**Hand-over note: visit to a regional hospital group, rehabilitation service**

They need a lower-limb walking exoskeleton, supplied with a pair of forearm crutches. Therapists will use it to train people who have lost leg strength after a stroke or spinal injury. The group buys by public tender. With similar buyers we expect about 100 sets a year. It is a premium product: safety and repair count for more than price.

- **Wearers:** 1.55 to 1.90 m tall, up to 100 kg, hips up to 380 mm wide, own flat shoes up to 100 mm wide. They keep their own balance on the crutches, whose grips must set from 850 to 1,000 mm high.
- **Movement:** standing, walking, sitting down and rising. Hips 15° back to 105° forward, knees straight to 110°.
- **Powered help at each hip and knee:** 35 N m continuous and 90 N m for seconds; 120°/s at the hip, 200°/s at the knee.
- **Mass:** 26.5 kg with batteries and crutches. The wearer must not carry it.
- **Room:** arms and crutches swing past the joints, so at hip and knee it may be 120 mm thick, cables included.
- **Supply:** one hour of walking on a charge. Packs are 48 V, to suit the hospitals' chargers, and change without tools.
- **Safety:** if power fails, a standing wearer's knees must not give way. Staff must be able to free them without the main supply. A stop control within the therapist's reach must cut drive power.
- **Therapist:** walks behind and steadies the wearer with up to 300 N on each hand.
- **Duty:** several wearers a day. One therapist refits it in ten minutes with hand tools. Whatever touches the body comes off for cleaning.
- **Surroundings:** dry rooms and level floors.
- **Repair:** the tender scores repair by the hospital's own technicians, with ordinary tools and parts sold singly.

---

## What a 100 kg wearer puts into the frame

Wearer and set weigh (100 + 26.5) × 9.81 = 1,240 N. At push-off this stands on the ball of one foot, 165 mm ahead of the ankle. The 90 N m at a hip pushes on the thigh 202 mm below the joint (450 N) and on the back belts 153 mm above it (590 N a side). The knee's 90 N m pushes on the shin 130 mm below (700 N).

The set's own 260 N would be too much for weak shoulders. The frame therefore stands on its own soles, and the straps carry the drives' push, not its weight.

## Getting 90 N m past a swinging arm

| Option | At the brief's limits | Result |
|---|---|---|
| Motor and reducer across the knee | Motor 56, brake 24 and encoder 9 mm make 89 mm. That leaves 31 mm for a 73:1 reducer (35 / 0.48 N m), output bearing and covers | Too thick |
| Motor and ball screw along the limb, turning a crank | 62 mm over the pivot's covers | Chosen; torque varies with angle |
| Driven ankle | Motor, screw and guide add 0.98 kg a foot, before any housing | Too heavy |
| Sprung ankle | No motor or motor cable | Chosen |

## One spindle for four joints

All four drives share a 200 W motor, a 12 x 3 ball screw and a size 15 guide. At 0.48 N m the screw gives 0.48 × 2π × 0.9 / 0.003 = 0.9 kN. At the 1.22 N m current limit it gives 2.3 kN. Crank radii are 45 mm at the hip and 54 mm at the knee.

| Joint angle | Effective arm | Peak / continuous |
|---|---|---|
| Hip 15° back | 30 mm | 69 / 27 N m |
| Hip 88°, seated | 35.5 mm | 82 / 32 N m |
| Hip 105° | 32 mm | 74 / 29 N m |
| Knee straight | 35 mm | 80 / 32 N m |
| Knee 88°, seated | 43 mm | 98 / 39 N m |
| Knee 110° | 32 mm | 74 / 29 N m |

The full 90 N m is there from about 0 to 72° at the hip and 5 to 96° at the knee. Larger cranks would need a longer stroke, and stronger motors more mass, so I ask the buyer: will these torques do at the ends?

- **Speed:** 4,000 rpm moves the nut 200 mm/s. On the best arms that is 212°/s at the knee and 253°/s at the hip.
- **Guide:** the link pulls 23 mm beside the screw, so 2.3 kN tilts the carriage with 53 N m, and the knee brake's 3.1 kN with 72; it bears 120.
- **Pivot:** the link force reaches 2.3 / 0.666 = 3.5 kN at 135° of hip flexion. Two bearings share it, each good for 3.5 kN static. At the longest shank setting the middle of the foot lies 116 mm inside the knee, so in stance a side moment of 1,240 × 0.116 = 144 N m adds 144 / 0.037 = 3.9 kN to each. With half of the 1,240 N and half of 2.3 kN from the link that makes 5.7 kN, so the pivots need stronger bearings, tested under these loads together; whether the housings have room for them must be checked.

## Knees that hold without power

A spring-applied 1.5 N m brake on each knee motor holds 1.5 × 2π / 0.003 = 3.1 kN at the screw, or 109 N m with the knee straight. On one leg bent 16°, at the longest setting, the knee lies 67 mm off the load line. That needs 1,240 × 0.067 = 83 N m; the brake holds about 145 there. The hips go free.

A button on the left shank, held for 3 s with the motor supply dead, lifts both brakes from its own 9 V cells. It is sunk in a collar against knocks.

## Fitting 1.55 to 1.90 m

Thigh and shank are each about 0.245 of stature, or 380 to 466 mm. Telescoping tubes set the thigh from 370 to 470 mm and the shank from 350 to 490 mm. Closed keyways stop the travel, and split clamps lock it. Each hip slides 50 mm sideways. Opposed set screws preset up to 6° of abduction, and a plunger pins the thigh's rotation.

The slimmest leg tube is the 21.9 mm shank slider. Push-off bends it with 1,240 × 0.165 = 205 N m forward and up to 116 N m sideways, together 236 N m. On about 0.8 cm³ of section that is 295 MPa. Repeated at every step, 7075 bears about 250 MPa, so this slider is of 42CrMo4, which bears about 600 when tempered to 1,000 MPa. That is for smooth steel: the notches of keyway and scale, which the 7075 thigh slider has too, must be worked out before release. The model that follows doesn't have the stronger pivot bearings, the lower strap anchors, the shin pads' hook tape or the clamps in place of glue on the leg tubes; the bearings and the notches hold up its release.

## A foot that follows the floor

Two 99 N/mm die springs stand 28 mm either side of the ankle: 2 × 99 × 28² = 155 N m/rad, or 2.7 N m a degree. At the 11° stops they have moved 5.3 mm from a 5.5 mm preload, so neither goes slack. The preload must be set between 5.35 and 5.55 mm, as more would pass the springs' long-life limit of 10.9 mm. Solid stops take the rest of the moment. The sole plate is 9.53 mm thick, with windows only outside the line from ankle to ball. At 7.94 mm it would see 300 MPa at the binding holes, more than 7075 bears at every step; now it sees 300 × (7.94 / 9.53)² = 208 MPa. The tread is 3.4 mm thick, which keeps the foot low.

The heaviest wearer puts 981 N on the ball sensor when standing on the ball of one foot, and a brisk step more. It is rated 2,000 N, as one for 1,000 N might misread a step.

## Materials and processes at 100 sets a year

| Pieces | Material | Process, and what it asks |
|---|---|---|
| Drive housings, cranks, brackets, slides, ankle boxes | 7075-T6 | Milled; pockets open to a side, round corners |
| Spine, sole plates, insoles | 7075-T6 | Laser cut; the spine is then milled to 8 mm between 19 mm rails, and the sole plates are bent 13° at the toe |
| Leg tubes and sliders | 7075-T6; 42CrMo4 for the shank sliders | Turned, slots milled; the aluminium hard anodised |
| Pivot shafts, pins | 42CrMo4 | Turned |
| Motor caps, driver boxes, battery ends | PA12 | Powder printed; no tooling |
| Pivot caps (800 a year), pelvic housing | ABS; ABS V0 round the power board | Injection moulded; draft |
| Battery shells | 6063-T6 | Extruded; constant section |
| Electronics case | 5052-H32 | Laser cut and bent |
| Handles, shin plates, crutch tubes | 6061-T6 | Cut, mostly bent; the handles' bends stretch the rod by 6.35 / 26 = 24%, so they must be bent soft, then hardened to T6 |
| Pads, straps | Foam, fabric | Cut, sewn |

Motors, brakes, screws, guides, bearings, springs, cells, buckles and crutch tips are bought.

## Power and cables across moving joints

Two 48 V, 5 Ah packs slide onto blind plugs under a latch. Their cells stand in four tiers and may each be 0.5 mm too tall, 2 mm in all. The cap therefore leaves 3 mm over them, filled with soft foam; with 0.3 mm it could crush a cell. The stop button on the therapist's side drops the relays of the motor supply and of the knee brakes, so the motors lose power and the brakes close. Each drive has its own fuse and servo board, fed by one 7 mm cable. The knee's cable is clamped above and below the hip, and its loop pays out the thigh setting. A thin lead runs on to the foot's sensors.

## Assembly and repair

The guide rail stays loose until the screw sits in its bearings at both ends. A laminated shim is then peeled to the gap, so the screw lines up the rail. Drives are built on the bench. The hip drives are bolted to the pelvis; thighs with the knee drives, shanks and feet follow, and the torso's soft goods and the batteries come after them. Plugs part each drive from the torso.

## Check against the brief

| Target | Verdict |
|---|---|
| Stature, thigh and shank | Leg lengths met; missed at the shoulders of short wearers, about 0.29 × 1,550 = 450 mm above the hip axis: the strap anchors are fixed at 564 mm and need lower settings on the spine, with slots for the straps through the back plate and pad that cover it there, to be tested |
| Hips 380 mm | Met: 436 mm between brackets |
| Shoes 100 mm | Met: 105 mm in the heel cup |
| Crutch grips 850 to 1,000 mm | Met: 810 to 1,035 mm, in 25 mm steps |
| Hip and knee range | Met: 20° back to 135°, and 0 to 130°; with the thigh under 395 mm the hip ends at 120° |
| 35 and 90 N m | Missed toward the ends of travel; between them, 35 N m continuous needs a heat test with the motors in their caps |
| 120 and 200°/s | Hip met. Knee met at 48 V, but not shown below 48 × 200 / 212 = 45 V, as the packs empty: test it there, or wind the motor for more speed |
| 26.5 kg | Missed: estimated 31.3 kg with wiring, which adds 4% to the 1,240 N above. To ask the buyer: may a set that carries itself weigh this or more? |
| Weight kept off the wearer | Met in stance: the leg frames pass it to the soles |
| Dry rooms, level floors | Met: the drives are covered, not sealed against water |
| 120 mm thick | Met: about 104 mm at the hip with the planned cable loop, and 101 mm at the knee over plug and foot lead |
| One hour | To be tested: 480 Wh allows a mean of 480 W |
| 48 V packs, changed without tools | Change met: the latch bends by hand. The packs charge to 13 × 4.2 = 54.6 V by an XT60 plug; the buyer must confirm that its chargers suit |
| Knees hold, release, stop | Holding torque met for standing on one leg bent 16°; switching to be tested |
| 300 N a hand | Met: 13.5 N m on each handle foot, about 70 MPa, and 13.5 / 0.0064 = 2.1 kN on its M6 screw, which bears about 9 |
| Ten-minute refit | To be tested |
| Several wearers a day | Not shown: the life of screws, guides and thrust bearings must be worked out from a day's steps |
| Washable contact parts | Partly met: the back and thigh pads peel off hook tape; the shin pads have none in the model and need it. On the thigh cuffs it stops short of the straps' anchors, which glued pads would bury, so these straps unscrew too |
| Site repair | Partly missed: leg tubes are bonded, so they change with their knee housings, cranks or ankle rockers; split clamps must replace the glue, sized for push-off |

Weak spots still to be cured or tested:

- The inner corner of the hip housing's clevis sees an estimated 170 to 210 MPa in a step. It needs a fatigue test.
- Full weight on the toe bend gives the sole plate an estimated 208 MPa at the binding holes. The corner by the ankle box also needs watching. The plate must be fatigue-tested, or it may crack underfoot.
- The handheld unit's data lines run straight to the processor and need a discharge test.

design.py (build123d, millimetres) builds the pieces and their assembly, and ends with product, the parts list, where each made piece names the folder of its shop programs. Part 1 of 6:

FILE: design.py
"""Lower-limb gait exoskeleton: ball-screw drives at hips and knees, sprung ankles, two forearm crutches."""
import math
from collections import namedtuple
from functools import cache

from build123d import *


X, Y, Z = Vector(1, 0, 0), Vector(0, 1, 0), Vector(0, 0, 1)
PITCH = {2.5: 0.45, 3: 0.5, 4: 0.7, 5: 0.8, 6: 1, 8: 1.25}
TAP_DRILL = {2.5: 2.05, 3: 2.5, 4: 3.3, 5: 4.2, 6: 5, 8: 6.8}
CLEAR = {2.5: 2.9, 3: 3.4, 4: 4.5, 5: 5.5, 6: 6.6, 8: 9}
CAP_HEAD = {2.5: 4.5, 3: 5.5, 4: 7, 5: 8.5, 6: 10, 8: 13}
BUTTON_HEAD = {3: 5.7, 4: 7.6, 5: 9.5, 6: 10.5}
TAPPING_PILOT, TAPPING_CLEAR, TAPPING_BOSS, TAPPING_DEPTH = 2.3, 3.2, 6.5, 9.5
LEAD_IN, GLUE_GAP, PRINT_PLAY, SKIN, DRAFT = 0.4, 0.1, 0.3, 2, 0.02

# ---- Skeleton. Leg pieces are drawn for the right leg: x forward, -y outward, z up, origin on their pivot.
LEG_Y, THIGH, SHANK, ANKLE_Z = 235, 420, 460, 105
WIDTH_RANGE, THIGH_RANGE, SHANK_RANGE = (210, 260), (370, 470), (350, 490)
HIP_RANGE, KNEE_RANGE, ABDUCTION, TWIST_RANGE = (-20, 135), (0, 130), 6, (-5, 30)
RATED_TORQUE, PEAK_TORQUE, MOST_TORQUE = 35, 90, {"hip": 104, "knee": 124}  # N m on a crank arm of 39 mm, and on the best
ANKLE_REST, ANKLE_SWING = 2.25, 11
TORSO_LEAN, HIP_LEAN, KNEE_LEAN, SHANK_LEAN = 3, 15, 4, 7
THIGH_ANGLES, SHANK_ANGLES = (11, -5), (7.5, -12)  # right and left, forward of upright

# ---- Drive. Origin on the pivot, x toward the screw, z toward the motor, panel on -y. The knee's spindle lies KNEE_RISE higher.
SCREW_X, YOKE_PIN_X, KNEE_RISE = 80, 57, 81
HIP_CRANK, KNEE_CRANK = (45, 48), (54, 46)  # radius, and angle from the spindle at full extension
HOUSING_X, HOUSING_Y, HOUSING_TOP, BOSS_R, HOUSING_EDGE = (40, 120), 22, 174, 24, 1.5
RAIL_X, RAIL_SHIM = 112, 0.46  # the rail's foot, and the shim under it as nominal sizes leave it
CAVITY_X, CAVITY_Z, CAVITY_FLOOR, CAVITY_R = (43, RAIL_X + RAIL_SHIM), (-13, 166), 19.5, 7
HIP_HEEL, HIP_FLARE = (112, -16, 8), (10, 84, -30)  # centres and radii of the outline's arcs
KNEE_CHIN, KNEE_SHOULDER = [(84, 29, 20), (108, 48, 12)], [(31, 99, -9), (-23, 84, 3)]
HIP_THROAT = [(43, 68, 15), (14, 34, CAVITY_R), (27, 20, 8), (27, CAVITY_Z[0], CAVITY_R)]
KNEE_THROAT = [(43, 98, 15), (18, 50, CAVITY_R), (18, 27, CAVITY_R), (27, 17, 8), (27, -7, CAVITY_R), (90, 19, 12), (CAVITY_X[1], 46, CAVITY_R),
               (CAVITY_X[1], 60, CAVITY_R), (65.5, 60, 1), (65.5, CAVITY_Z[0] + KNEE_RISE, 1)]
SLOT_Y, HIP_SLOT, KNEE_SLOT, SLOT_R = 13.25, (62, 34), (96, 48), 9  # the clevis: half width, end and ceiling
PIVOT_BEARING, THRUST_BEARING, TAIL_BEARING = (20, 23.8, 32, 7), (8, 12.5, 22, 7), (6, 8.2, 13, 5)  # bore, inner ring, outside, width
PIVOT_SHOULDER, PIVOT_CAP_R, PIVOT_CAP_H, PIVOT_CAP_SCREW_R, PIVOT_CAP_SEAT = 29, 22.5, 9, 19.5, 2
SENSOR_D, SENSOR_Z, SENSOR_GROOVE, SENSOR_NOTCH = 20, (4.5, 7), (17.5, 36, 4, 3), (40, 7)
PANEL_T, PANEL_INSET = 1.5, 1
HIP_PANEL_SCREWS = [(56, 169.5), (104, 169.5), (116, 76), (106, -18), (34, -18), (12, 37.5)]
KNEE_PANEL_SCREWS = [(56, 250.5), (104, 250.5), (116, 157), (116, 62), (60, 2.5), (24, 74)]
KNEE_PANEL_EDGE = [(13, -40), (130, -40), (130, 270), (40, 270), (40, 106, 15), (13, 62, 10)]
MOUNT_PAD, MOUNT_PAD_Y = (58, 117, -10, 60, 8), 30
MOUNT_SCREWS, MOUNT_DOWELS = [(68, 0), (104, 0), (68, 50), (104, 50)], [(86, 0), (86, 50)]
RAIL, RAIL_Z, RAIL_SCREWS_Z, RAIL_SCREW_SINK = (15, 9.5), (-12.5, 165.5), (16, 56, 96, 136), 4.2  # size 15 miniature guide
RAIL_BEVEL, CARRIAGE, CARRIAGE_TOP, CARRIAGE_HOLES = (4.5, 7), (32, 72, 12), 96, 25
YOKE_T, YOKE_FOOT, YOKE_EAR_Y, YOKE_NOSE, YOKE_RING_R, YOKE_LIP = 16, (4, 17), 9.5, 9, 16, 2.5
SCREW_D, SCREW_LEAD, SCREW_KEY, NUT_D, NUT_L, NUT_THREAD, NUT_NOSE, NUT_SPANNER = 12, 3, 3, 22, 24, 20, 10, (3.2, 3)
THRUST_Z, THRUST_D, THRUST_FLANGE, FINE_THREAD = 156, 28, (43, 3), 24  # M24 x 1
THRUST_MOUTH, LOCKNUT_WELL, FLANGE_PCD = 147, 20, 34.5  # the well takes a 13 mm socket
RETAINER_HEAD, RETAINER_HEX, RETAINER_NOSE = (22.6, 142), 21, (16, 21.8, 2)  # head: diameter and face; nose: bore, outside and length
TAIL_Z, TAIL_FLANGE, TAIL_PIN_R, TAIL_FLOAT = -21, (26, 2.5), 9, 0.7
BUFFER_D, BUFFER_BORE, BUFFER_L, KNEE_BUFFER_L = 22, 16, 6, 9
STOP_BORE, STOP_L = 13, 5  # the spigot in each buffer, which is the metal stop behind it
SCREW_END, COUPLING, COUPLING_CLAMP = (6, 186), (19, 177.5, 197.5), (6.2, -2, 3.5)  # the clamp screws: off the axis, seat, and in from the ends
COUPLING_TURN = 20  # at which a key passes between the motor's screws
MOTOR_D, MOTOR_Z, MOTOR_PILOT, MOTOR_PCD, MOTOR_SHAFT = 50, (202, 258), 16, 26, (8, 189)
ENCODER, BRAKE = (30, 9, 19, 4), (56, 24, 42, 20)  # diameter, height, bolt circle and the height of the screws' seats
MOUNT_FOOT, MOUNT_FOOT_HOLES, MOUNT_TOWER, MOUNT_ROOF, MOUNT_WINDOW = (37.5, 19.5, 8), (68, 30), (38, 33), 4, (20, 196.5)
LINK_T, LINK_EYE, NEEDLE, LINK_PIN = 10, 9.5, (8.04, 12, 10), (8, 7.98)  # pin and its hole
HIP_LINK, KNEE_LINK = (100, 12, 42, 9), (172, 10, 45, 5.5)  # length, width, and place and depth of the bow
CRANK_Y, HUB_R, LUG_R, FORK_Y, CRANK_WEB = 12.5, 16, 10, 5.5, 5
SHAFT_HEAD, END_WASHER, MAGNET = (23, 1.5), (26, 22.5, 3, 0.5), (6, 3)
MAGNET_SEAT = 1  # shallow, as the steel round it draws off the field

# ---- Motor caps and driver boxes. Origin on the screw's axis, x toward the box.
HIP_CAP = [(25, 146), (31, 186, 60), (31, 255, 60), (29, 270, 9)]  # radius, height, corner radius
KNEE_CAP = [(25, 146), (35, 190, 60), (35, 276, 40), (27, 299, 8), (14, 299), (14, 305, 2)]
CAP_SKIRT = [(174, -40, 55, 22, 3), (188, -40, 51, 22, 3), (232, -26, 28, 12, 8)]  # z, x from and to, half width, corner radius
CAP_TONGUE, CAP_TONGUE_Y = [(-15, 174), (-6, 149, 5), (6, 149, 5), (15, 174)], 23.7
CAP_SCREW_X, CAP_SCREW_Z, CAP_TIE = 23, 178, (-30.5, 194)
CAP_VENTS, CAP_VENT, CAP_DIMPLE = range(204, 250, 7), (26, 2.5), (8, 2)
BOX_X, BOX_Z, BOX_SLOPE, BOX_LID_Z, BOX_FLOOR = (40, 66), 18, (165, 55), 46, 1
BOX_LID_SCREWS, SOCKET_AT, SOCKET_THREAD = [(y, z) for z in (50.5, 161.5) for y in (-18.5, 18.5)], (53, 32), 12
SERVO_BOARD, SERVO_HOLES, SERVO_AT, BOARD_T = (96, 38), (88, 30), (43, 104), 1.6
THERMAL_PAD, LEAD_D, LEAD_PORT, LEAD_SLANT = (22, 36, 112), 4, (53, 16, 20), 35
SOCKET_WALL, SOCKET_TAIL, PLUG_REACH, PLUG_TAIL, KNEE_PLUG_SLANT = 3, 6, 22, 30, 22
CABLE_D, CLIP_REACH, CLIP_SPACER, THIGH_CLIP, THIGH_CLIP_SLANT = 7, 11, 12, (0, -93), 25

# ---- Hip block and thigh, from the hip's pivot
TONGUE, TONGUE_Z, ABDUCTION_Z, PRESET_Z = (12.4, 9.5), (-82, -42), -72, -56
BLOCK, BLOCK_Y, BLOCK_Z, BLOCK_POCKET, BLOCK_FLOOR = (20, 8), 21.5, (-120, -48), (27, 29, 5), -88
PRESET_BOSS_Y, PRESET_BOSS_Z, PRESET_L = 26.5, -68, 16  # the block's thick walls round its two set screws, and their length
BLOCK_CHAMFER = 5.5  # clears the hip housing at the extension stop
PIN_D, PIN_HEAD, PIN_BUSH, E_CLIP = 10, (15, 2), (10.05, 12, 9, 15, 1), (7, 14, 0.9)
STUB_D, STUB_FILLET, STUB_STEP, STUB_END_D, STUB_TOP = 25, 2.5, -99.5, 20, -88.3
STUB_BUSH, STUB_END_BUSH = (25.05, 28, 10, 35, 1.5), (20.05, 23, 10)
LOCK_PIN, LOCK_PIN_Z, LOCK_THREAD, LOCK_THREAD_L, LOCK_STROKE = 6, -104.5, 10, 7, 6  # M10 x 1
TWIST_STOP_R, TWIST_STOP_D, TWIST_STOP_IN, TWIST_STOP_AT, TWIST_SLOT_DEPTH = 21, 5, 11, 135, 4
COLLAR_D, COLLAR_Z, THIGH_SLIDER, THIGH_SLIDER_BORE = 50, (-131.5, -121.5), (25.5, -297), (18, 155)
THIGH_TUBE, THIGH_SOCKET, THIGH_TUBE_Z, THIGH_CLAMP = (31.4, 2.9), 31.5, (53, 237), (21, 38)  # from the knee's pivot
KEYWAY, TICK, TICK_PITCH, TUBE_SLIT, CLAMP_SLIT, CLAMP_EAR = (5.6, 2.2), (1.3, 0.9), 10, (3.4, 40), 2, (12, 10)
KEY_BOSS, KEY_DOG, SOCKET_SCREW_IN, COLLAR_PLAY = (8, 4.5), (5.5, 4), 18, 0.05
CUFF_T, CUFF_H, CUFF_SCREW_X, CUFF_SCREW_Z, CUFF_FACE, CUFF_NECK = 9, 60, 18, 10, 22, (-14, 10)  # neck: where the band rises from its root, and the blend
CUFF_BACK, CUFF_BEND, CUFF_SWEEP = -50, 26, (78, 110)  # the inner face: its place, first radius, and second radius with its start
CUFF_OUTSIDE, CUFF_TIP, CUFF_TIP_T = [(-53.5, 141, 80), (-58, CUFF_FACE, 33)], (41, 45), 3  # tip: angle and length
CUFF_BEAD, CUFF_SLOT = 8, (3, 13, 52)  # slot: from and to behind the bead, and height
THIGH_PAD_T, THIGH_PAD_H = 8, 70
THIGH_STRAP_T, THIGH_STRAP_W, STRAP_CORNER = 4, 50, 6
THIGH_STRAP_TURNS, THIGH_STRAP_END = [(34, 92), (66, 146, 60)], -16  # round the front of the thigh: outer and inner turn, and the angle at which the tail ends
STRAP_PLATE, STRAP_SCREWS, SPACER = (46, 20, 2.66), (-12, 12), (4.5, 8, 3)  # the anchor of thigh and shoulder straps; spacer: bore, outside and length

# ---- Shank, from the knee's pivot; the tube leans inward about SHANK_LEAN_Z
SECTOR_R, SECTOR_FROM, NECK_X, SHANK_BOSS, SHANK_BOSS_R, SHANK_BOSS_Z, SHANK_LEAN_Z = 64, 92, 15, 19.5, 6, (-94, -52), -76
SECTOR_POCKET = [(20, 8, 7), (20, -19, 12), (-6, -19, 7), (-6, -46, 7), (34, -46, 12), (57, -18, 20), (57, 8, 7)]  # on the inner side
SHANK_TUBE, SHANK_TUBE_Z, SHANK_CLAMP, CLAMP_LIP = (28.4, 3.2), (-252, -58), (19, 30), 9
SHANK_SLIDER, SHANK_SLIDER_L = (21.9, 3.8), 241  # like the thigh's, 0.1 under its bore, of which hard anodising takes up to half
SHIN_Z, SHIN_Y, SHIN_X, SHIN_COLLAR = -130, 100, 108, (19, 50)
SHIN_ARM = [(0, -7), (70, -7, 60), (118, 52, 50), (118, 112, 3), (108, 112), (108, 56, 42), (64, 6, 50), (0, 6)]
SHIN_TAPER, SHIN_TAB, SHIN_SCREW_Z, SHIN_SINK = (22, 64, 7), (12, 22), 14, 3.9
SHIN_KEYS_Z, SHIN_KEY_DEPTH = (-12.5, 12.5), 2.9
SHIN_PLATE_T, SHIN_PLATE_H, SHIN_FORM = 1.9, 160, (30, 45, 60, 24)  # flat middle, radius and angle of the wings, flat ends
SHIN_PAD_T, SHIN_STRAP_T, SHIN_STRAP_W, SHIN_STRAP_Z, CALF = 8, 3, 50, 50, (-40, 68, 48)
CALF_LAP = 55  # how far each end of a shin strap runs on round the calf
RELEASE_BOX, RELEASE_Z, RELEASE_PORT, RELEASE_BOARD, RELEASE_HOLES = (-49, -16, 30, 31), -191, (-35, 17), (44, 44), (36, 36)
RELEASE_RING, RELEASE_LID_SCREWS, RELEASE_BUTTON = (18, 10), [(-20, 27), (-20, -27)], (-24, 0)
RELEASE_SIDE, RELEASE_CELLS = -62, (17, 35, 51)  # the cells lie against the outer side, under the lid
RELEASE_GUARD = (18, 22, 11)  # bore, outside and height of the collar, in which the button lies 3 mm deep

# ---- Ankle, from its pivot, and foot, from the floor beneath it
ANKLE_X, ANKLE_TOP, ANKLE_Y, ANKLE_WALL, ANKLE_COVER_T = 46, 32, 12, 3, 3.04
ANKLE_SHOULDER, ANKLE_CAVITY, ANKLE_DUCT = (12, 10), (40, -78, 16), (5.2, 3.5)
ANKLE_SCREWS = [(side * x, z) for side in (-1, 1) for x, z in ((34, 20), (43, 4), (43, -66))]
ANKLE_DOWEL, ANKLE_DOWELS = (4, 12), [(side * 30.5, 27) for side in (-1, 1)]  # they pass the stops' and the pivot's force between box and cover
ANKLE_DOWEL_SEAT, ANKLE_DOWEL_HOLE = ANKLE_DOWEL[0] - 0.01, ANKLE_DOWEL[0] + 0.03  # ISO 8734 m6: pressed into the box, sliding in the cover
ANKLE_BUFFER, ANKLE_BUFFER_SEAT, ANKLE_BUFFER_AT = (8, 22.5), 7.9, (29.5, 0.6)  # diameter and length; its hole; how far up the stop face, and how far proud of it
ROCKER_HEAD, ROCKER_Z, ROCKER_LEAN_Z, ROCKER_SOCKET = 16, (40, 88), 70, 52
ROCKER_Y, ROCKER_ARM_Y, ROCKER_HUB, ROCKER_NOSE, ROCKER_RIDGE, SPRING_X = 10.95, 5, 11, 6, 13, 28
SPRING, SPRING_PRELOAD = (10, 20, 64), 5.5  # ISO 10243 die spring: rod, hole and free length
SEAT_T, SEAT_CUP, SEAT_TUBE, PLUNGER, PLUNGER_CUP, ADJUSTER_L = 5, (8.2, 4), (9.8, 42), (3, 7, 38), (16, 3), 25
FOOT_BOARD, FOOT_BOARD_Z, FOOT_BOARD_HOLES, FOOT_BOSS = (28, 52), -46, [(0, -22), (0, 22)], (7, 4)
ANKLE_PORT, PORT_BUSH, HEEL_SCREWS = (-29.5, 7), (6, 7.5, 1.2, 16), [(-9, -58), (9, -58)]
SOLE_SCREWS = [(-14, 7), (14, 7), (-39, -5), (39, -5)]
FOOT_Y, HEEL_X, HEEL_W, BALL_W, TOE = 74, -42, 98, 116, (232, 13, 150, 58)  # toe: start, angle, height of its centre, length
TREAD_T, SOLE_T, FRAME_T, INSOLE_T, INSOLE_L, TOE_COVER_T = 3.41, 9.53, 6, 1.52, 228, 1
SOLE_GUSSET = (176, 56)  # where the ankle's tab runs out into the sole's edge
SOLE_WINDOWS = [[(8, 16, 5), (92, 16, 6), (92, 42, 6), (22, 42, 18)], [(112, 6, 6), (164, 6, 6), (164, 28, 6), (112, 28, 6)],
                [(172, 15, 6), (220, 15, 6), (220, 50, 6), (172, 48, 6)], [(180, -15, 6), (220, -15, 6), (220, -50, 6), (194, -50, 10)],
                [(226, -14, 5), (314, -14, 8), (314, 14, 8), (226, 14, 5)],
                *([(226, side * 22, 5), (314, side * 22, 4), (294, side * 50, 40), (226, side * 50, 5)] for side in (-1, 1))]  # from the heel and inward
FOOT_SENSOR_D, FOOT_SENSORS_X, FOOT_CHANNEL = 25, (-10, 165), 5
BINDING_T, BINDING_X, BINDING_W, BINDING_TOP_W = 2, 50, 76, 48
BINDING_PLATE, BINDING_PLATE_Y, BINDING_HOLES = (72, 18, 2.28), 37, (-26, 0, 26)  # under the insole
BINDING_FORM = [(26, BINDING_T / 2), (60, BINDING_T / 2, 6), (60, 52, 30), (52, 97)]  # from the foot's middle and the sole plate
INSTEP_X, INSTEP_W, INSTEP_T, INSTEP_TOP, INSTEP_PAD = 70, 25, 2, 174, (48, 20, 5)  # pad: its start up the wing's slope, its end past the middle, thickness
INSTEP_START, INSTEP_TAIL, BUCKLE_AT = 10, 54, 88  # up the slope of the wing's leaning top
BUCKLE_TAB = (30, 2)
LADDER_PITCH, LADDER_TOOTH, LADDER_TEETH, RATCHET, RATCHET_BASE = 4, 1.2, range(-46, 7), (30, 30, 10.5), 5.5  # the teeth are counted from the pawl
HEEL_CUP_T, HEEL_CUP_H, HEEL_CUP_PATH = 2.66, 44, [(24, 16.33), (-43, 16.33, 26), (-43, 124, 40), (24, 124)]

# ---- Torso, from the hip axis
SPINE_X, SPINE_T, SPINE_LAND = -106, 19.05, 8  # rails and ribs, and what lies between them
SPINE_HALF = [(72, -50, 8), (72, 147, 8), (157, 147, 8), (157, 79, 4), (181, 79, 4), (181, 223, 4), (157, 223, 4), (157, 155, 8), (72, 155, 8), (72, 258, 12),
              (110, 249, 10), (150, 249, 10), (160, 262, 10), (218, 262, 8), (218, 291, 8), (72, 291, 12), (72, 358, 8), (89, 362, 6), (89, 382, 6), (72, 386, 8),
              (72, 478, 12), (146, 478, 8), (146, 497, 8), (89, 497, 8), (89, 548, 6), (106, 548, 8), (106, 582, 12)]
SPINE_WINDOWS = [[(58, 4, 8), (58, 29, 6), (43, 29, 6), (43, 43, 6), (58, 43, 6), (58, 125, 6), (43, 125, 6), (43, 147, 6)], [(56, 198, 10), (58, 266, 10)],
                 [(60, 284, 12), (62, 519, 12)], [(66, 533, 10), (66, 572, 10)]]
SPINE_RAIL, SPINE_RIBS, RIB_W = [(58, -50), (72, -50), (72, 540), (64, 540), (64, 440), (58, 155)], [(72, -22), (160, 151)], 8  # ribs: reach and height
BAR_W, BAR_T, BAR_EDGE = 11.112, 3, 1.4  # round-edged flat bar, which spares the webbing
BELT_NOTCH, BELT_BAR_L, BELT_BAR_AT, BELT_BAR_HOLES = (166.5, 41), 144, (175.5, 151), (-66, 0, 66)  # notch: floor and height
BEAM_X, BEAM_Y, BEAM_Z, BEAM_H = -128, 165, -22, 56
BEAM_SCREWS = [(y, z) for y in (-44, 0, 44) for z in (-37, -7)]
SLIDE_X, SLIDE_H, SLIDE_L, SLIDE_SINK, SLIDE_SCREW_Z, WIDTH_SCREWS_Y = (-136, -116), 44, 168, 2, 12, (85, 140)
BRACKET_T, BRACKET_SINK = 12, 6.2
BRACKET_OUTLINE = [(-52, -28, 8), (-146, -58, 12), (-168, 12, 12), (-74, 39, 8)]
PELVIS_X, PELVIS_Y, PELVIS_Z, PELVIS_R, PELVIS_WALL = -186, 160, (25, 143), 16, 2.5
PELVIS_CROWN = [(0, 0), (10, 3), (19, 12), (24, 30)]  # depth and inset of the lid's sections
PELVIS_SCREWS, PELVIS_LID_SCREWS = [(y, z) for y in (-50, 50) for z in (36, 132)], (-179, 128)
KNEE_GLAND, DOCK_GLAND, HIP_GLAND, GLAND_THREAD = (-134, 130), (-150, 96), (-168, 95), 16
POWER_BOARD, POWER_HOLES, POWER_AT, TRUNK_HOLE = (130, 84), (122, 76), (-115, 84), (-134, 18)
FUSE_PEG, FUSE_PEGS = 2.4, {"F1": (0, 22.5), "F3": (40.5, -3), "F4": (-40.5, -17), "F5": (49.5, 14), "F6": (-49.5, 12)}  # the blade fuses' holders
CASE_X, CASE_Y, CASE_Z, CASE_T, CASE_LIP = -158, 70, (143, 560), 1.21, 20
CASE_SCREWS, CASE_LID_SCREWS = [(y, z) for y in (-45, 45) for z in (176, 526)], [(y, z) for y in (-52, 52) for z in (156, 547)]
MAIN_BOARD, MAIN_HOLES, MAIN_Z, STANDOFF_L = (100, 90), (92, 82), 440, 8
STOP_Z, STOP_HOLE, POWER_SWITCH, SWITCH_DEPTH = 378, 16.2, (-149, -125), 24
CORD_GLAND = (-120, 20)
CASE_TAPES = (250, 330)  # where leads are taped to the case
RESISTOR, RESISTOR_FOOT, RESISTOR_HOLES, RESISTOR_LUG, RESISTOR_Z = (49, 14, 15), (29, 2.5), (39.7, 21.4), 34, 180  # the 50 W aluminium case
THERMOSTAT, THERMOSTAT_TAB, THERMOSTAT_LEGS = (10, 3.6, 16, 4.5), (2.8, 1.3), (5, 22)  # TO-220, from its screw
BATTERY_X, BATTERY_Y, BATTERY_W, BATTERY_Z, BATTERY_R, BATTERY_CAP, BATTERY_WALL = (-158, -110.3), 129, 82, (266, 560), 5, 3, 1.3
DOVETAIL, DOCK_SHELF, DOCK_BACK, DOCK_SCREWS = (8, 11, 4), 18, (20, 505), [(-14, 256), (14, 256), (0, 284), (0, 487)]
LATCH, LATCH_PLAY, LATCH_BEND, CELL, CELL_X, PACK_PLUG = (20, 3, 2.5, 12), 1, 3, (18.5, 65.3), -137.5, (8.2, 15.6)
CELL_PITCH, CELL_SPACER, RAIL_LEAD, GROOVE_FLARE = 19, 1, (30, 5), 1.5  # spacer: nickel strip and insulator; lead: length, and taper a side
CELL_FOAM = (36, 76, 3)  # over four tiers of cells, each of which may be 0.5 too tall
BATTERY_PULL, BATTERY_PULL_Z = (22, 50, 6), 510
HANDLE_D, HANDLE_Y, HANDLE_Z, HANDLE_X, HANDLE_R = 12.7, 79, (372, 510), -196, 26
HANDHELD, HANDHELD_AT, HANDHELD_TILT, DISPLAY = (48, 136, 28), (-191, 540), 45, (35, 100, 10)
CATCH_Z, CATCH_DEPTH, CRADLE_WALL, GRILLE = (5, 8.5), 1.2, 1.5, (34, 6, 3)
HANDHELD_SCREWS, DISPLAY_HOLES, CORD_D, TRAY_STEP, CRADLE_W, CRADLE_SCREWS = (34, 122), (28, 93), 4, 1.2, 60, [(-16, 496), (16, 496)]
BACK_PLATE_T, PAD_T, PAD_EDGE, COVER_T = 1.5, 14, 12, 1
PAD_TAPE, PAD_TAPES = (50, 50, 2.5), [(0, 25), *((y, z) for y in (-90, 90) for z in (115, 470))]
BACK_WINDOW = (-46, 46, 180, 510, 20)
BACK_PAD_HALF, SACRAL_PAD_HALF = [(170, 70, 40), (170, 480, 50), (90, 545, 40)], [(48, -22, 20), (68, 15, 30), (68, 66, 16)]
BACK_SCREWS, QUILT_Y, QUILT_Z, QUILT = [(side * y, z) for side in (-1, 1) for y, z in ((150, 151), (68, 528))], (-100, 100), (250, 355), (5.35, 2)
SHOULDER_T, SHOULDER_W, SHOULDER_Y, SHOULDER_Z, SHOULDER_SPLAY = 5, 50, 82, 564, 21
SHOULDER_PATH, SHOULDER_TAIL = [(-95.5, -24), (-95.5, 25, 10), (70, 36, 110), (168, -64, 90), (168, -172, 70)], (85, 25)  # tail: length, and its fall toward the back
WEB_T, WEB_W, WEB_DROP, WEB_TAIL, CHEST_DROP = 1.2, 25, 310, 70, 113  # the drops lie along the shoulder strap's splay
WEB_BAR_L, WEB_BAR_HOLES, WEB_SEAM, WASHER_T = 50, (-19, 19), (14, 44), 1  # seam: from and to ahead of the bar
BUCKLE, BUCKLE_BAR, BUCKLE_FLANGE = (46, 32, 8), 3, (22, 1.5)
RING, RING_BAR, RING_REACH = (26, 46), 3.5, 20
WRAP_T, WRAP_Y, WRAP_Z, WRAP_H, WING_X, WRAP_X, WRAP_R = 3, 181, 153, 170, (-84, 60), (60, 254), 130
EDGE_TAPE = (9, 0.5)  # width on each face, and thickness
BELT_T, BELT_W, BELT_Z, BELT_TURN, BELT_FOLD, HOOK_T = 2, 38, (112, 190), 56, (-72, -46), 1  # turn: how far a belt runs round the panel

# ---- Plugs, pin by pin
BUS_NETS, SHANK_NETS = ["+48V", "GND", "+24V", "CANH", "CANL", "REL"], ["FOOT_5V", "GND", "ASK", "REPLY", "REL", "GND"]
MOTOR_NETS, ENCODER_NETS, BRAKE_NETS, ANGLE_NETS = ["U", "V", "W"], ["+5V", "GND", "ENC_A", "ENC_B", "ENC_ABS"], ["BRAKE", "BRAKE_LOW"], ["+5V", "GND", "ANGLE"]
TRUNK_NETS, STOP_NETS, HANDHELD_NETS = ["+24V", "GND", "CANH", "CANL", "RUN", "V_PACK"], ["+24V", "STOP"], ["+5V", "GND", "TX", "RX"]
SOLE_NETS, BUTTON_NETS, SWITCH_NETS = ["+3V3", "HEEL", "+3V3", "TOE"], ["STORE", "PRESSED"], ["FUSED", "LOGIC"]
CELL_NETS, DUMP_NETS, THERMOSTAT_NETS = ["STORE", "GND"], ["DUMP_FEED", "DUMP"], ["STOP", "COOL"]

# ---- Free lengths of cables and leads, from hold to hold
HIP_CABLE, KNEE_CABLE, DOCK_LEADS, TRUNK, STOP_LEADS, CORD = (149, 200), (120, 250, 272, 575), (100, 100), (150, 85, 90), 110, (100, 210, 16)
DRIVE_LEADS, ANGLE_LEADS = {"hip": (23, 63, 48), "knee": (27, 63, 72, 134)}, {"hip": (56, 80, 80, 90), "knee": (105, 50, 75, 80)}
SWITCH_LEADS, ENCODER_TAIL, FOOT_LEAD, RELEASE_LEADS, SOLE_LEADS = (95, 148), 110, (70, 185, (135, 110), (310, 258), (35, 45)), (37, 55, 60), (70, 34, 90, 100)
DUMP_LEADS, THERMOSTAT_LEADS = (60, 65, 65), (40, 85, 95)

# ---- Crutches, from the tip
CRUTCH_TIPS, CRUTCH_GRIPS = [(78, -490, 0), (594, 520, 0)], [(39, -330, 967), (354, 312, 922)]
CRUTCH_LOWER, CRUTCH_LOWER_Z, CRUTCH_UPPER, CRUTCH_UPPER_Z = (22.225, 1.2), (50, 610), (25.4, 1.5), (420, 1010)
CRUTCH_BEND, CRUTCH_BEND_R, FOREARM, CRUTCH_HOLES = 23, 100, 168, range(345, 571, 25)
CRUTCH_SETTING = CRUTCH_HOLES[7]  # the holes put the grip 810 to 1035 mm above the tip
GRIP_Z, GRIP_RISE, GRIP_D, GRIP_ROOT, GRIP_L, GRIP_SLEEVE, GRIP_FOAM = 972, 6, 25.4, 17, 168, (31, 50), (34, 56)
ARM_CUFF, ARM_CUFF_REACH, CUFF_HOLDER, CUFF_PIVOT = (108, 3, 40), 76, (32, 36), (12, 12)
CRUTCH_TIP = [(0, 0), (22, 0, 6), (22, 20, 3), (17, 24), (17, 30), (21, 34), (21, 100, 4), (10.8, 104), (10.8, 50), (0, 50)]


# ======================================================================== sketches and features
def outline(corners):
    """A face through corners (u, v) or (u, v, radius)."""
    points = [Vector(c[0], c[1]) for c in corners]
    runs = []
    for k, (corner, p) in enumerate(zip(corners, points)):
        a, b = (points[k - 1] - p).normalized(), (points[(k + 1) % len(points)] - p).normalized()
        r, half = corner[2] if len(corner) > 2 else 0, math.radians(a.get_angle(b)) / 2
        runs.append([p + a * (r / math.tan(half)), p + (a + b).normalized() * (r / math.sin(half) - r), p + b * (r / math.tan(half))] if r else [p])
    return closed(runs)


def tangent(circles):
    """A face whose edge runs anticlockwise round circles (u, v, radius); a negative radius is a hollow."""
    normals = []
    for (u0, v0, r0), (u1, v1, r1) in zip(circles, circles[1:] + circles[:1]):
        normals.append(math.atan2(v1 - v0, u1 - u0) - math.acos((r0 - r1) / math.hypot(u1 - u0, v1 - v0)))
    runs = []
    for k, (u, v, r) in enumerate(circles):
        sweep = (normals[k] - normals[k - 1]) % math.tau - (math.tau if r < 0 else 0)
        runs.append([Vector(u + r * math.cos(a), v + r * math.sin(a)) for a in (normals[k - 1] + f * sweep for f in ((0, 0.5, 1) if r else (0,)))])
    return closed(runs)


def closed(runs):
    with BuildSketch(mode=Mode.PRIVATE) as sketch:
        with BuildLine():
            for run, following in zip(runs, runs[1:] + runs[:1]):
                if len(run) == 3:
                    ThreePointArc(*run)
                if (following[0] - run[-1]).length > 1e-6:
                    Line(run[-1], following[0])
        make_face()
    face = sketch.sketch.face()
    return face if face.normal_at().Z > 0 else -face


def rect(u0, u1, v0, v1, r=0):
    return outline([(u0, v0, r), (u1, v0, r), (u1, v1, r), (u0, v1, r)])


def centred(w, h, r=0):
    return rect(-w / 2, w / 2, -h / 2, h / 2, r)


def disc(d, u=0, v=0):
    return Pos(u, v) * Face(Wire.make_circle(d / 2))


def slot(a, b, w):
    return tangent([(*a, w / 2), (*b, w / 2)])


def both(half):
    """The corners of an outline that is symmetric about u = 0."""
    return [*half, *((-c[0], *c[1:]) for c in reversed(half))]


def grown(face, by):
    return Face(face.outer_wire().offset_2d(by, kind=Kind.INTERSECTION))


def pierced(face, d, points):
    return (face - [disc(d, *p) for p in points]).face()


def grid(w, h, u=0, v=0):
    return [(u + i * w / 2, v + j * h / 2) for i in (-1, 1) for j in (-1, 1)]


def polar(r, degrees):
    return r * math.cos(math.radians(degrees)), r * math.sin(math.radians(degrees))


def pad(axis, lo, hi, *faces, mode=Mode.ADD):
    """Extrudes sketches from lo to hi along an axis; they are drawn in (y, z), (x, z) or (x, y)."""
    way, plane = {"X": (X, Plane.YZ), "Y": (Y, Plane.XZ), "Z": (Z, Plane.XY)}[axis]
    extrude([Pos(way * lo) * plane.location * f for face in faces for f in face.faces()], hi - lo, dir=way, mode=mode)


def pocket(axis, lo, hi, *faces):
    pad(axis, lo, hi, *faces, mode=Mode.SUBTRACT)


def turned(profile, place=Location(), mode=Mode.ADD):
    """Revolves a profile of (radius, height) about the z axis of a place."""
    revolve(place * Plane.XZ.location * outline(profile), Axis.Z.located(place), mode=mode)


def at(point, way, across=None):
    """A place whose z axis points along way."""
    return Plane(Vector(point), x_dir=across, z_dir=way).location


def stepped(*steps):
    """The profile of a solid round piece from steps (diameter, from, to)."""
    return [(0, steps[0][1]), *(p for d, lo, hi in steps for p in ((d / 2, lo), (d / 2, hi))), (0, steps[-1][2])]


def holes(points, way, *steps, mouth=0):
    """Holes of steps (diameter, depth), with a chamfer or countersink of that depth at the mouth."""
    profile = stepped(*((d, lo, hi) for (d, hi), lo in zip(steps, [0, *(s[1] for s in steps)])))
    if mouth:
        profile[1:2] = [(steps[0][0] / 2 + mouth, 0), (steps[0][0] / 2, mouth)]
    tool = Solid.revolve(Plane.XZ.location * outline(profile), 360, Axis.Z)
    add([at(p, way) * tool for p in points], mode=Mode.SUBTRACT)


def tapped(points, way, d, depth):
    holes(points, way, (d, depth), (TAP_DRILL[d], depth + 2 * PITCH[d]))


def countersunk(points, way, d, depth):
    holes(points, way, (CLEAR[d], depth), mouth=(2.24 * d - CLEAR[d]) / 2)  # ISO 10642 head


def on_x(x, points):
    return [(x, y, z) for y, z in points]


def on_y(y, points):
    return [(x, y, z) for x, z in points]


def on_z(z, points):
    return [(x, y, z) for x, y in points]


def lathed(profile):
    with BuildPart() as piece:
        turned(profile)
    return piece.part


def ring(bore, d, lo, hi):
    return [(bore / 2, lo), (d / 2, lo), (d / 2, hi), (bore / 2, hi)]


def mirrored(part):
    with BuildPart() as piece:
        mirror(part, Plane.XZ)
    return piece.part


def leaning(z):
    """Tips the shank's axis inward about a point on it."""
    return Pos(0, 0, z) * Rot(SHANK_LEAN, 0, 0) * Pos(0, 0, -z)


# ======================================================================== sheet and webbing
Bend = namedtuple("Bend", "start end angle radius k")
Strip = namedtuple("Strip", "thick length bends place")


def k_factor(inner, thick):
    return 0.38 if inner <= thick + 1e-6 else 0.43 if inner <= 3 * thick else 0.5


def strip(path, thick):
    """The flat length and the bends of a strip whose middle follows corners (u, v, radius); place lays it on that path."""
    points = [Vector(p[0], p[1]) for p in path]
    length, used, bends = 0, 0, []
    for before, p, after, corner in zip(points, points[1:], points[2:], path[1:]):
        a, b = p - before, after - p
        turn, inner = math.atan2(a.cross(b).Z, a.dot(b)), corner[2] - thick / 2
        k = k_factor(inner, thick)
        back = corner[2] * math.tan(abs(turn) / 2)
        start = length + a.length - used - back
        length, used = start + abs(turn) * (inner + k * thick), back
        bends.append(Bend(start, length, math.degrees(turn), inner, k))
    heading = (points[1] - points[0]).normalized()
    place = at(points[0] - Z.cross(heading) * (thick / 2), Z.cross(heading), heading)
    return Strip(thick, length + (points[-1] - points[-2]).length - used, bends, place)


def reeved(circles, thick):
    """A strip whose middle runs from a point round circles (u, v, radius) to a point; it turns to the left round a positive radius."""
    runs = []
    for (u0, v0, r0), (u1, v1, r1) in zip(circles, circles[1:]):
        length = math.sqrt((u1 - u0) ** 2 + (v1 - v0) ** 2 - (r1 - r0) ** 2)
        runs.append((math.atan2(v1 - v0, u1 - u0) - math.atan2(r1 - r0, length), length))
    (first, length), bends = runs[0], []
    for (before, _), (after, straight), (_, _, r) in zip(runs, runs[1:], circles[1:]):
        turn, inner = (after - before) % math.tau - (math.tau if r < 0 else 0), abs(r) - thick / 2
        k = k_factor(inner, thick)
        bends.append(Bend(length, length + abs(turn) * (inner + k * thick), math.degrees(turn), inner, k))
        length = bends[-1].end + straight
    heading = Vector(math.cos(first), math.sin(first))
    return Strip(thick, length, bends, at(Vector(circles[0][:2]) - Z.cross(heading) * (thick / 2), Z.cross(heading), heading))


def carried(place, circles):
    """Circles or corners (u, v, radius), moved in their plane."""
    return [(*tuple((place * Pos(u, v)).position)[:2], r) for u, v, r in circles]


def flat(thick):
    return Strip(thick, 0, [], Location())


def webbing(form, width, r=0):
    return rect(0, form.length, -width / 2, width / 2, r), form


def fold(blank, form, layer=None):
    """Folds a blank, which lies along x, at the bends of a strip; or, as a layer between two heights, on a face of that strip."""
    box, place, solids, (lo, hi) = blank.bounding_box(), Location(), [], layer or (0, form.thick)
    within = lambda start, end: (blank & rect(start, end, box.min.Y - 1, box.max.Y + 1)).faces() if end > box.min.X else []
    edge = box.min.X - 1
    for bend in [*form.bends, None]:
        solids += [place * Pos(0, 0, lo) * Solid.extrude(face, Z * (hi - lo)) for face in within(edge, bend.start if bend else box.max.X + 1)]
        if bend:
            for span in (face.bounding_box() for face in within(bend.start, bend.end)):
                section = Pos(bend.start, 0, 0) * Plane.YZ.location * rect(span.min.Y, span.max.Y, lo, hi)
                solids.append(place * Solid.revolve(section, abs(bend.angle), Axis(bend_centre(bend, form), -Y if bend.angle > 0 else Y)))
            place, edge = place * round_bend(bend, form, bend.end), bend.end
    add(solids)


def bend_centre(bend, form):
    return Vector(bend.start, 0, form.thick + bend.radius if bend.angle > 0 else -bend.radius)


def round_bend(bend, form, x):
    """How a bend moves what lies at x on the flat."""
    centre, run = bend_centre(bend, form), min(max(x, bend.start), bend.end) - bend.start
    return Pos(centre) * Rot(0, -bend.angle * run / (bend.end - bend.start), 0) * Pos(-centre) * Pos(-run, 0, 0)


def folded(blank, form, layer=None):
    with BuildPart() as piece:
        fold(blank, form, layer)
    return piece.part


def board(size, hole_points, pegs=()):
    with BuildPart() as piece:
        pad("Z", 0, BOARD_T, pierced(centred(*size), 3.2, hole_points))
        if pegs:
            holes(on_z(0, pegs), Z, (3, BOARD_T))
    return piece.part


# ======================================================================== drive housings
PIVOT_CAP_SCREWS = [polar(PIVOT_CAP_SCREW_R, a) for a in (60, 180, 300)]
MOTOR_SCREWS, FLANGE_SCREWS = ([polar(d / 2, a) for a in (45, 135, 225, 315)] for d in (MOTOR_PCD, FLANGE_PCD))
COUPLING_SCREWS = [(*COUPLING_CLAMP[:2], z) for z in (COUPLING[1] + COUPLING_CLAMP[2], COUPLING[2] - COUPLING_CLAMP[2])]
ENCODER_SCREWS, BRAKE_SCREWS = [polar(ENCODER[2] / 2, a) for a in (90, 270)], [polar(BRAKE[2] / 2, a) for a in (60, 180, 300)]
THIGH_AXIS = Rot(0, -KNEE_LEAN, 0)


def hip_outline():
    return tangent([(0, 0, BOSS_R), HIP_HEEL, (HOUSING_X[1] - 2, HOUSING_TOP - 2, 2), (HOUSING_X[0] + 2, HOUSING_TOP - 2, 2), HIP_FLARE])


def knee_outline():
    top = HOUSING_TOP + KNEE_RISE
    return tangent([(0, 0, BOSS_R), *KNEE_CHIN, (HOUSING_X[1] - 2, top - 2, 2), (HOUSING_X[0] + 2, top - 2, 2), *KNEE_SHOULDER])


def housing_features(rise, throat, clevis, panel_screws, box_side):
    """What hip and knee housings share: cavity, clevis, bearing seats, and the seats of spindle, rail and driver box."""
    (front, back), (floor, roof) = CAVITY_X, (z + rise for z in CAVITY_Z)
    pocket("Y", -HOUSING_Y, CAVITY_FLOOR, outline([(back, floor, CAVITY_R), (back, roof, CAVITY_R), (front, roof, CAVITY_R), *throat]))
    pocket("Z", -BOSS_R - 1, clevis[1], rect(-2 * BOSS_R, clevis[0], -SLOT_Y, SLOT_Y, SLOT_R))
    for side in (-1, 1):  # seats for 6804 bearings, H7
        holes([(0, side * HOUSING_Y, 0)], Y * -side, PIVOT_BEARING[2:], (PIVOT_SHOULDER, HOUSING_Y), mouth=LEAD_IN)
        holes(on_y(side * HOUSING_Y, PIVOT_CAP_SCREWS), Y * -side, (2.5, HOUSING_Y))
    holes([(SCREW_X, 0, HOUSING_TOP + rise)], -Z, (THRUST_D + 0.02, HOUSING_TOP - CAVITY_Z[1]), mouth=LEAD_IN)
    feet = on_z(HOUSING_TOP + rise, grid(*MOUNT_FOOT_HOLES, SCREW_X))
    tapped(feet[:2], -Z, 4, 13)  # through into the cavity
    tapped(feet[2:], -Z, 4, 10)  # blind in the rail's wall
    holes([(SCREW_X + x, y, HOUSING_TOP + rise) for x, y in FLANGE_SCREWS], -Z, (3, HOUSING_TOP - CAVITY_Z[1]))
    holes([(SCREW_X, 0, rise - BOSS_R)], Z, (2 * SLOT_Y, TAIL_Z + BOSS_R), (FINE_THREAD, CAVITY_Z[0] + BOSS_R))
    holes([(HOUSING_X[1], 0, z + rise) for z in RAIL_SCREWS_Z], -X, (8, RAIL_SCREW_SINK), (CLEAR[4], HOUSING_X[1] - back))
    tapped(on_y(-HOUSING_Y, panel_screws), Y, 3, 9)
    wall = SCREW_X + box_side * BOX_X[0]
    holes(on_x(wall, grid(*SERVO_HOLES[::-1], 0, SERVO_AT[1] + rise)), X * -box_side, (3, HOUSING_X[1] - back))
    start, end, width, depth = SENSOR_GROOVE
    pocket("Y", -HOUSING_Y, depth - HOUSING_Y, slot((start + width / 2, 0), (end, 0), width))
    z, width = SENSOR_NOTCH
    pocket("Y", -HOUSING_Y, width - HOUSING_Y, Pos(wall, z + rise) * centred(20, width))


@cache
def make_left_hip_housing():
    with BuildPart() as housing:
        pad("Y", -HOUSING_Y, HOUSING_Y, hip_outline())
        fillet(housing.faces().filter_by(Plane.XZ).edges(), HOUSING_EDGE)
        pad("Y", HOUSING_Y, MOUNT_PAD_Y, rect(*MOUNT_PAD))
        housing_features(0, HIP_THROAT, HIP_SLOT, HIP_PANEL_SCREWS, 1)
        holes(on_y(MOUNT_PAD_Y, MOUNT_SCREWS), -Y, (6, MOUNT_PAD_Y - CAVITY_FLOOR))
        holes(on_y(MOUNT_PAD_Y, MOUNT_DOWELS), -Y, (4.98, MOUNT_PAD_Y - CAVITY_FLOOR), mouth=LEAD_IN)
    return housing.part


def make_right_hip_housing():
    return mirrored(make_left_hip_housing())


@cache
def make_right_knee_housing():
    with BuildPart() as housing:
        pad("Y", -HOUSING_Y, HOUSING_Y, knee_outline())
        fillet(housing.faces().filter_by(Plane.XZ).edges(), HOUSING_EDGE)
        housing_features(KNEE_RISE, KNEE_THROAT, KNEE_SLOT, KNEE_PANEL_SCREWS, -1)
        turned(stepped((THIGH_SOCKET, *THIGH_TUBE_Z)), THIGH_AXIS, Mode.SUBTRACT)
        holes([(THIGH_AXIS * Pos(0, -HOUSING_Y, THIGH_TUBE_Z[0] + SOCKET_SCREW_IN)).position], Y, (5, HOUSING_Y))
    return housing.part


def make_left_knee_housing():
    return mirrored(make_right_knee_housing())


def flat_hip_panel():
    return pierced(grown(hip_outline(), -PANEL_INSET) - disc(2 * BOSS_R) - rect(-40, 4, -40, 60) - rect(0, 16, -40, 0), CLEAR[3], HIP_PANEL_SCREWS), flat(PANEL_T)

def flat_knee_panel():
    blank = (grown(knee_outline(), -PANEL_INSET) & outline(KNEE_PANEL_EDGE)) - disc(2 * BOSS_R) - rect(0, 21, -40, 0)
    return pierced(blank, CLEAR[3], KNEE_PANEL_SCREWS), flat(PANEL_T)


def make_hip_panel():
    return folded(*flat_hip_panel())


def make_knee_panel():
    return folded(*flat_knee_panel())


# ======================================================================== spindle
THRUST_TOP = THRUST_Z + 2 * THRUST_BEARING[3]
FLANGE_TOP = HOUSING_TOP + THRUST_FLANGE[1]


def thrust_housing_profile():
    """The bearings go in from below, against the shoulder round the locknut's well."""
    seat, thread, c = THRUST_BEARING[2] / 2, FINE_THREAD / 2, LEAD_IN
    return [(thread, THRUST_MOUTH), (THRUST_D / 2 - c, THRUST_MOUTH), (THRUST_D / 2, THRUST_MOUTH + c),
            (THRUST_D / 2, HOUSING_TOP), (THRUST_FLANGE[0] / 2, HOUSING_TOP), (THRUST_FLANGE[0] / 2, FLANGE_TOP - c), (THRUST_FLANGE[0] / 2 - c, FLANGE_TOP),
            (LOCKNUT_WELL / 2, FLANGE_TOP), (LOCKNUT_WELL / 2, THRUST_TOP), (seat, THRUST_TOP), (seat, THRUST_Z + 1), (thread - 0.5, THRUST_Z + 0.5), (thread, THRUST_Z + 0.5)]


def make_thrust_housing():
    with BuildPart() as housing:
        turned(thrust_housing_profile())
        countersunk(on_z(FLANGE_TOP, FLANGE_SCREWS), -Z, 3, THRUST_FLANGE[1])
    return housing.part


def retainer_profile():
    (d, face), (relief, nose, length), spigot, thread = RETAINER_HEAD, RETAINER_NOSE, BUFFER_BORE / 2 - 0.05, FINE_THREAD / 2
    return [(STOP_BORE / 2, face - STOP_L), (spigot, face - STOP_L), (spigot, face), (d / 2, face), (d / 2, THRUST_MOUTH), (thread, THRUST_MOUTH),
            (thread, THRUST_Z - length - 0.6), (thread - 0.6, THRUST_Z - length), (nose / 2, THRUST_Z - length), (nose / 2, THRUST_Z), (relief / 2, THRUST_Z),
            (relief / 2, THRUST_Z - length), (STOP_BORE / 2, THRUST_Z - length)]


def make_bearing_retainer():
    """Clamps the outer rings; a 21 mm socket tightens it on the bench. Its spigot is the yoke's upper stop."""
    with BuildPart() as retainer:
        turned(retainer_profile())
        with BuildSketch(Plane.XY.offset(RETAINER_HEAD[1])):
            Circle(FINE_THREAD)
            RegularPolygon(RETAINER_HEX / 2, 6, major_radius=False, mode=Mode.SUBTRACT)
        extrude(amount=THRUST_MOUTH - RETAINER_HEAD[1] - 0.5, mode=Mode.SUBTRACT)
    return retainer.part


def flat_rail_shim():
    """Laminated, and peeled until the nut runs true to the screw's bearings; it slides in past the slackened rail screws."""
    blank = rect(CAVITY_Z[0] + CAVITY_R, CAVITY_Z[1] - CAVITY_R, -RAIL[0] / 2, RAIL[0] / 2, 1)
    return (blank - [slot((z, 0), (z, RAIL[0]), 5) for z in RAIL_SCREWS_Z]).face(), flat(RAIL_SHIM)


def make_rail_shim():
    return folded(*flat_rail_shim())


def tail_cap_profile():
    """The 686 bearing's outer ring slides in its seat, so that only the thrust pair locates the screw."""
    top, (d, t), seat, spigot = CAVITY_Z[0], TAIL_FLANGE, (TAIL_BEARING[2] + 0.02) / 2, BUFFER_BORE / 2 - 0.05
    floor = top - TAIL_BEARING[3] - TAIL_FLOAT
    return [(0, TAIL_Z - t), (d / 2 - LEAD_IN, TAIL_Z - t), (d / 2, TAIL_Z - t + LEAD_IN), (d / 2, TAIL_Z), (11.2, TAIL_Z), (11.2, TAIL_Z + 2),
            (FINE_THREAD / 2, TAIL_Z + 2), (FINE_THREAD / 2, top - 0.6), (FINE_THREAD / 2 - 0.6, top), (spigot, top), (spigot, top + STOP_L),
            (seat + 0.3, top + STOP_L), (seat, top + STOP_L - 0.3), (seat, floor), (0, floor)]


def make_tail_cap():
    with BuildPart() as cap:
        turned(tail_cap_profile())
        holes([(x, 0, TAIL_Z - TAIL_FLANGE[1]) for x in (-TAIL_PIN_R, TAIL_PIN_R)], Z, (2.5, 3))  # for a pin spanner
    return cap.part


def make_stop_buffer():
    return lathed(ring(BUFFER_BORE, BUFFER_D, 0, BUFFER_L))


def make_knee_buffer():
    return lathed(ring(BUFFER_BORE, BUFFER_D, 0, KNEE_BUFFER_L))


def make_motor_mount():
    x, y, t = MOUNT_FOOT
    with BuildPart() as mount:
        pad("Z", HOUSING_TOP, HOUSING_TOP + t, centred(2 * x, 2 * y, 3))
        turned(stepped((MOUNT_TOWER[0], HOUSING_TOP + t, MOTOR_Z[0])))
        holes([(0, 0, HOUSING_TOP)], Z, (THRUST_FLANGE[0] + 0.04, THRUST_FLANGE[1] + 0.2), (MOUNT_TOWER[1], MOTOR_Z[0] - MOUNT_ROOF - HOUSING_TOP), mouth=LEAD_IN)
        holes([(0, 0, MOTOR_Z[0])], -Z, (MOTOR_PILOT + 0.04, MOUNT_ROOF), mouth=LEAD_IN)
        holes(on_z(MOTOR_Z[0], MOTOR_SCREWS), -Z, (CLEAR[3], MOUNT_ROOF))
        holes(on_z(HOUSING_TOP, grid(*MOUNT_FOOT_HOLES)), Z, (CLEAR[4], t))
        for side in (-1, 1):
            tapped([(u, side * y, CAP_SCREW_Z) for u in (-CAP_SCREW_X, CAP_SCREW_X)], Y * -side, 3, 7)
        pocket("Z", HOUSING_TOP, MOUNT_WINDOW[1], centred(MOUNT_WINDOW[0], 2 * y))  # a straight key reaches both of the coupling's screws
    return mount.part


def make_yoke():
    t, z = YOKE_FOOT
    nose, foot = YOKE_PIN_X - YOKE_NOSE, CARRIAGE_TOP - t
    half = [(nose, YOKE_EAR_Y), (YOKE_PIN_X + 8, YOKE_EAR_Y, 7), (SCREW_X - 6, YOKE_RING_R, 7), (foot, YOKE_RING_R)]
    with BuildPart() as yoke:
        pad("Z", -YOKE_T / 2, YOKE_T / 2, outline([*half, *((c[0], -c[1], *c[2:]) for c in reversed(half))]))
        pad("X", foot, CARRIAGE_TOP, centred(2 * YOKE_RING_R, 2 * z))
        pocket("Z", -YOKE_T / 2, YOKE_T / 2, rect(nose - 5, YOKE_PIN_X + LINK_EYE + 2.3, -FORK_Y, FORK_Y, 2.5))
        holes([(SCREW_X, 0, -YOKE_T / 2)], Z, (NUT_THREAD, NUT_NOSE + 1.5), (NUT_THREAD - 1, YOKE_T - YOKE_LIP), (STOP_BORE, YOKE_T))  # M20 x 1 under the face that meets the stop
        holes([(YOKE_PIN_X, -YOKE_EAR_Y, 0)], Y, (LINK_PIN[1], 2 * YOKE_EAR_Y), mouth=LEAD_IN)
        holes(on_x(CARRIAGE_TOP, grid(CARRIAGE_HOLES, CARRIAGE_HOLES)), -X, (CLEAR[3], t))
    return yoke.part


def link(length, width, bow_at, bow):
    """A connecting link along z, bowed toward the screw so that it clears the crank's hub."""
    with BuildPart() as piece:
        with BuildSketch(Plane.XZ) as shape:
            add([slot((0, 0), (bow, bow_at), width), slot((bow, bow_at), (0, length), width), disc(2 * LINK_EYE), disc(2 * LINK_EYE, 0, length)])
            eyes = [v for v in shape.vertices() if any(abs(math.hypot(v.X, v.Y - z) - LINK_EYE) < 0.01 and abs(v.Y - z) > 1 for z in (0, length))]
            fillet([*eyes, shape.vertices().sort_by_distance((bow - width / 2, bow_at, 0))[0]], 10)
        extrude(amount=LINK_T / 2, both=True)
        holes([(0, -LINK_T / 2, z) for z in (0, length)], Y, (NEEDLE[1] - 0.02, LINK_T), mouth=LEAD_IN)  # seats for HK0810 cups
    return piece.part


def make_hip_link():
    return link(*HIP_LINK)


def make_knee_link():
    return link(*KNEE_LINK)


HIP_LUG = polar(HIP_CRANK[0], 90 + HIP_LEAN + TORSO_LEAN + HIP_CRANK[1] - HIP_RANGE[0])
KNEE_LUG = polar(KNEE_CRANK[0], 90 - KNEE_LEAN - KNEE_CRANK[1])


def crank_bores(lug):
    holes([(0, -CRANK_Y, 0)], Y, (PIVOT_BEARING[0] + 0.02, 2 * CRANK_Y), mouth=LEAD_IN)
    holes(on_y(-CRANK_Y, [lug]), Y, (LINK_PIN[1], 2 * CRANK_Y), mouth=LEAD_IN)


def make_hip_crank():
    (x, y), (end, root) = TONGUE, TONGUE_Z
    with BuildPart() as crank:
        pad("Y", -CRANK_Y, CRANK_Y, tangent([(0, 0, HUB_R), (*HIP_LUG, LUG_R), (-20, -6, 33), (-x - 7, root - 5, -7), (-x + 2, end + 2, 2), (x - 2, end + 2, 2),
                                             (x + 30, root, -30)]))
        pocket("X", -x - 1, x + 1, rect(y, CRANK_Y, end, root), rect(-CRANK_Y, -y, end, root))
        pocket("X", -2 * x, 0, rect(y, CRANK_Y, end, root), rect(-CRANK_Y, -y, end, root))
        pocket("Z", HIP_LUG[1] - LUG_R - 1, HUB_R, rect(-2 * HIP_CRANK[0], -HUB_R + 3, -FORK_Y, FORK_Y, 5))
        crank_bores(HIP_LUG)
        holes([(x, 0, ABDUCTION_Z)], -X, (PIN_BUSH[1] - 0.02, 2 * x), mouth=LEAD_IN)
    return crank.part


@cache
def make_right_knee_crank():
    end, root = SHANK_BOSS_Z
    with BuildPart() as crank:
        pad("Y", -CRANK_Y, CRANK_Y, tangent([(0, 0, HUB_R), (-NECK_X - 12, root + 12, -12), (-SHANK_BOSS, root, 0), (-SHANK_BOSS, root - 18, 0),
                                             (SHANK_BOSS, root - 18, 0), (SHANK_BOSS + 8, root - 16, -8), (0, 0, SECTOR_R),
                                             (*polar(SECTOR_R - 14, 90 - SECTOR_FROM), 14.02), (*KNEE_LUG, LUG_R)]))
        pad("Z", end, root, centred(2 * SHANK_BOSS, 2 * SHANK_BOSS, SHANK_BOSS_R))
        pocket("Z", HUB_R, SECTOR_R, rect(-HUB_R, SECTOR_R + 1, -FORK_Y, FORK_Y))
        pocket("Y", CRANK_WEB - CRANK_Y, CRANK_Y, outline(SECTOR_POCKET))
        crank_bores(KNEE_LUG)
        turned(stepped((SHANK_TUBE[0] + GLUE_GAP, *SHANK_TUBE_Z)), leaning(SHANK_LEAN_Z), Mode.SUBTRACT)
        holes([(-SHANK_BOSS, 0, SHANK_LEAN_Z)], X, (5, SHANK_BOSS))
    return crank.part


def make_left_knee_crank():
    return mirrored(make_right_knee_crank())


def pivot_shaft_profile():
    r, (head, t), end = PIVOT_BEARING[0] / 2, SHAFT_HEAD, 0.3 - HOUSING_Y
    return [(0, end), (r - LEAD_IN, end), (r, end + 1), (r, HOUSING_Y), (head / 2, HOUSING_Y), (head / 2, HOUSING_Y + t), (0, HOUSING_Y + t)]


def make_pivot_shaft():
    with BuildPart() as shaft:
        turned(pivot_shaft_profile())
        tapped([(0, 0, pivot_shaft_profile()[0][1])], Z, 5, 10)
        holes([(0, 0, HOUSING_Y + SHAFT_HEAD[1])], -Z, (MAGNET[0] + GLUE_GAP, MAGNET_SEAT))
    return shaft.part


def pivot_spacer_profile():
    return ring(PIVOT_BEARING[0] + 0.1, SHAFT_HEAD[0] + 0.5, CRANK_Y, HOUSING_Y - PIVOT_BEARING[3])


def make_pivot_spacer():
    return lathed(pivot_spacer_profile())


def end_washer_profile():
    d, step, t, rise = END_WASHER
    return [(CLEAR[5] / 2, 0), (step / 2, 0), (step / 2, rise), (d / 2, rise), (d / 2, rise + t), (CLEAR[5] / 2, rise + t)]


def make_end_washer():
    top = sum(END_WASHER[2:])
    with BuildPart() as washer:
        turned(end_washer_profile())
        countersunk([(0, 0, top)], -Z, 5, top)
    return washer.part
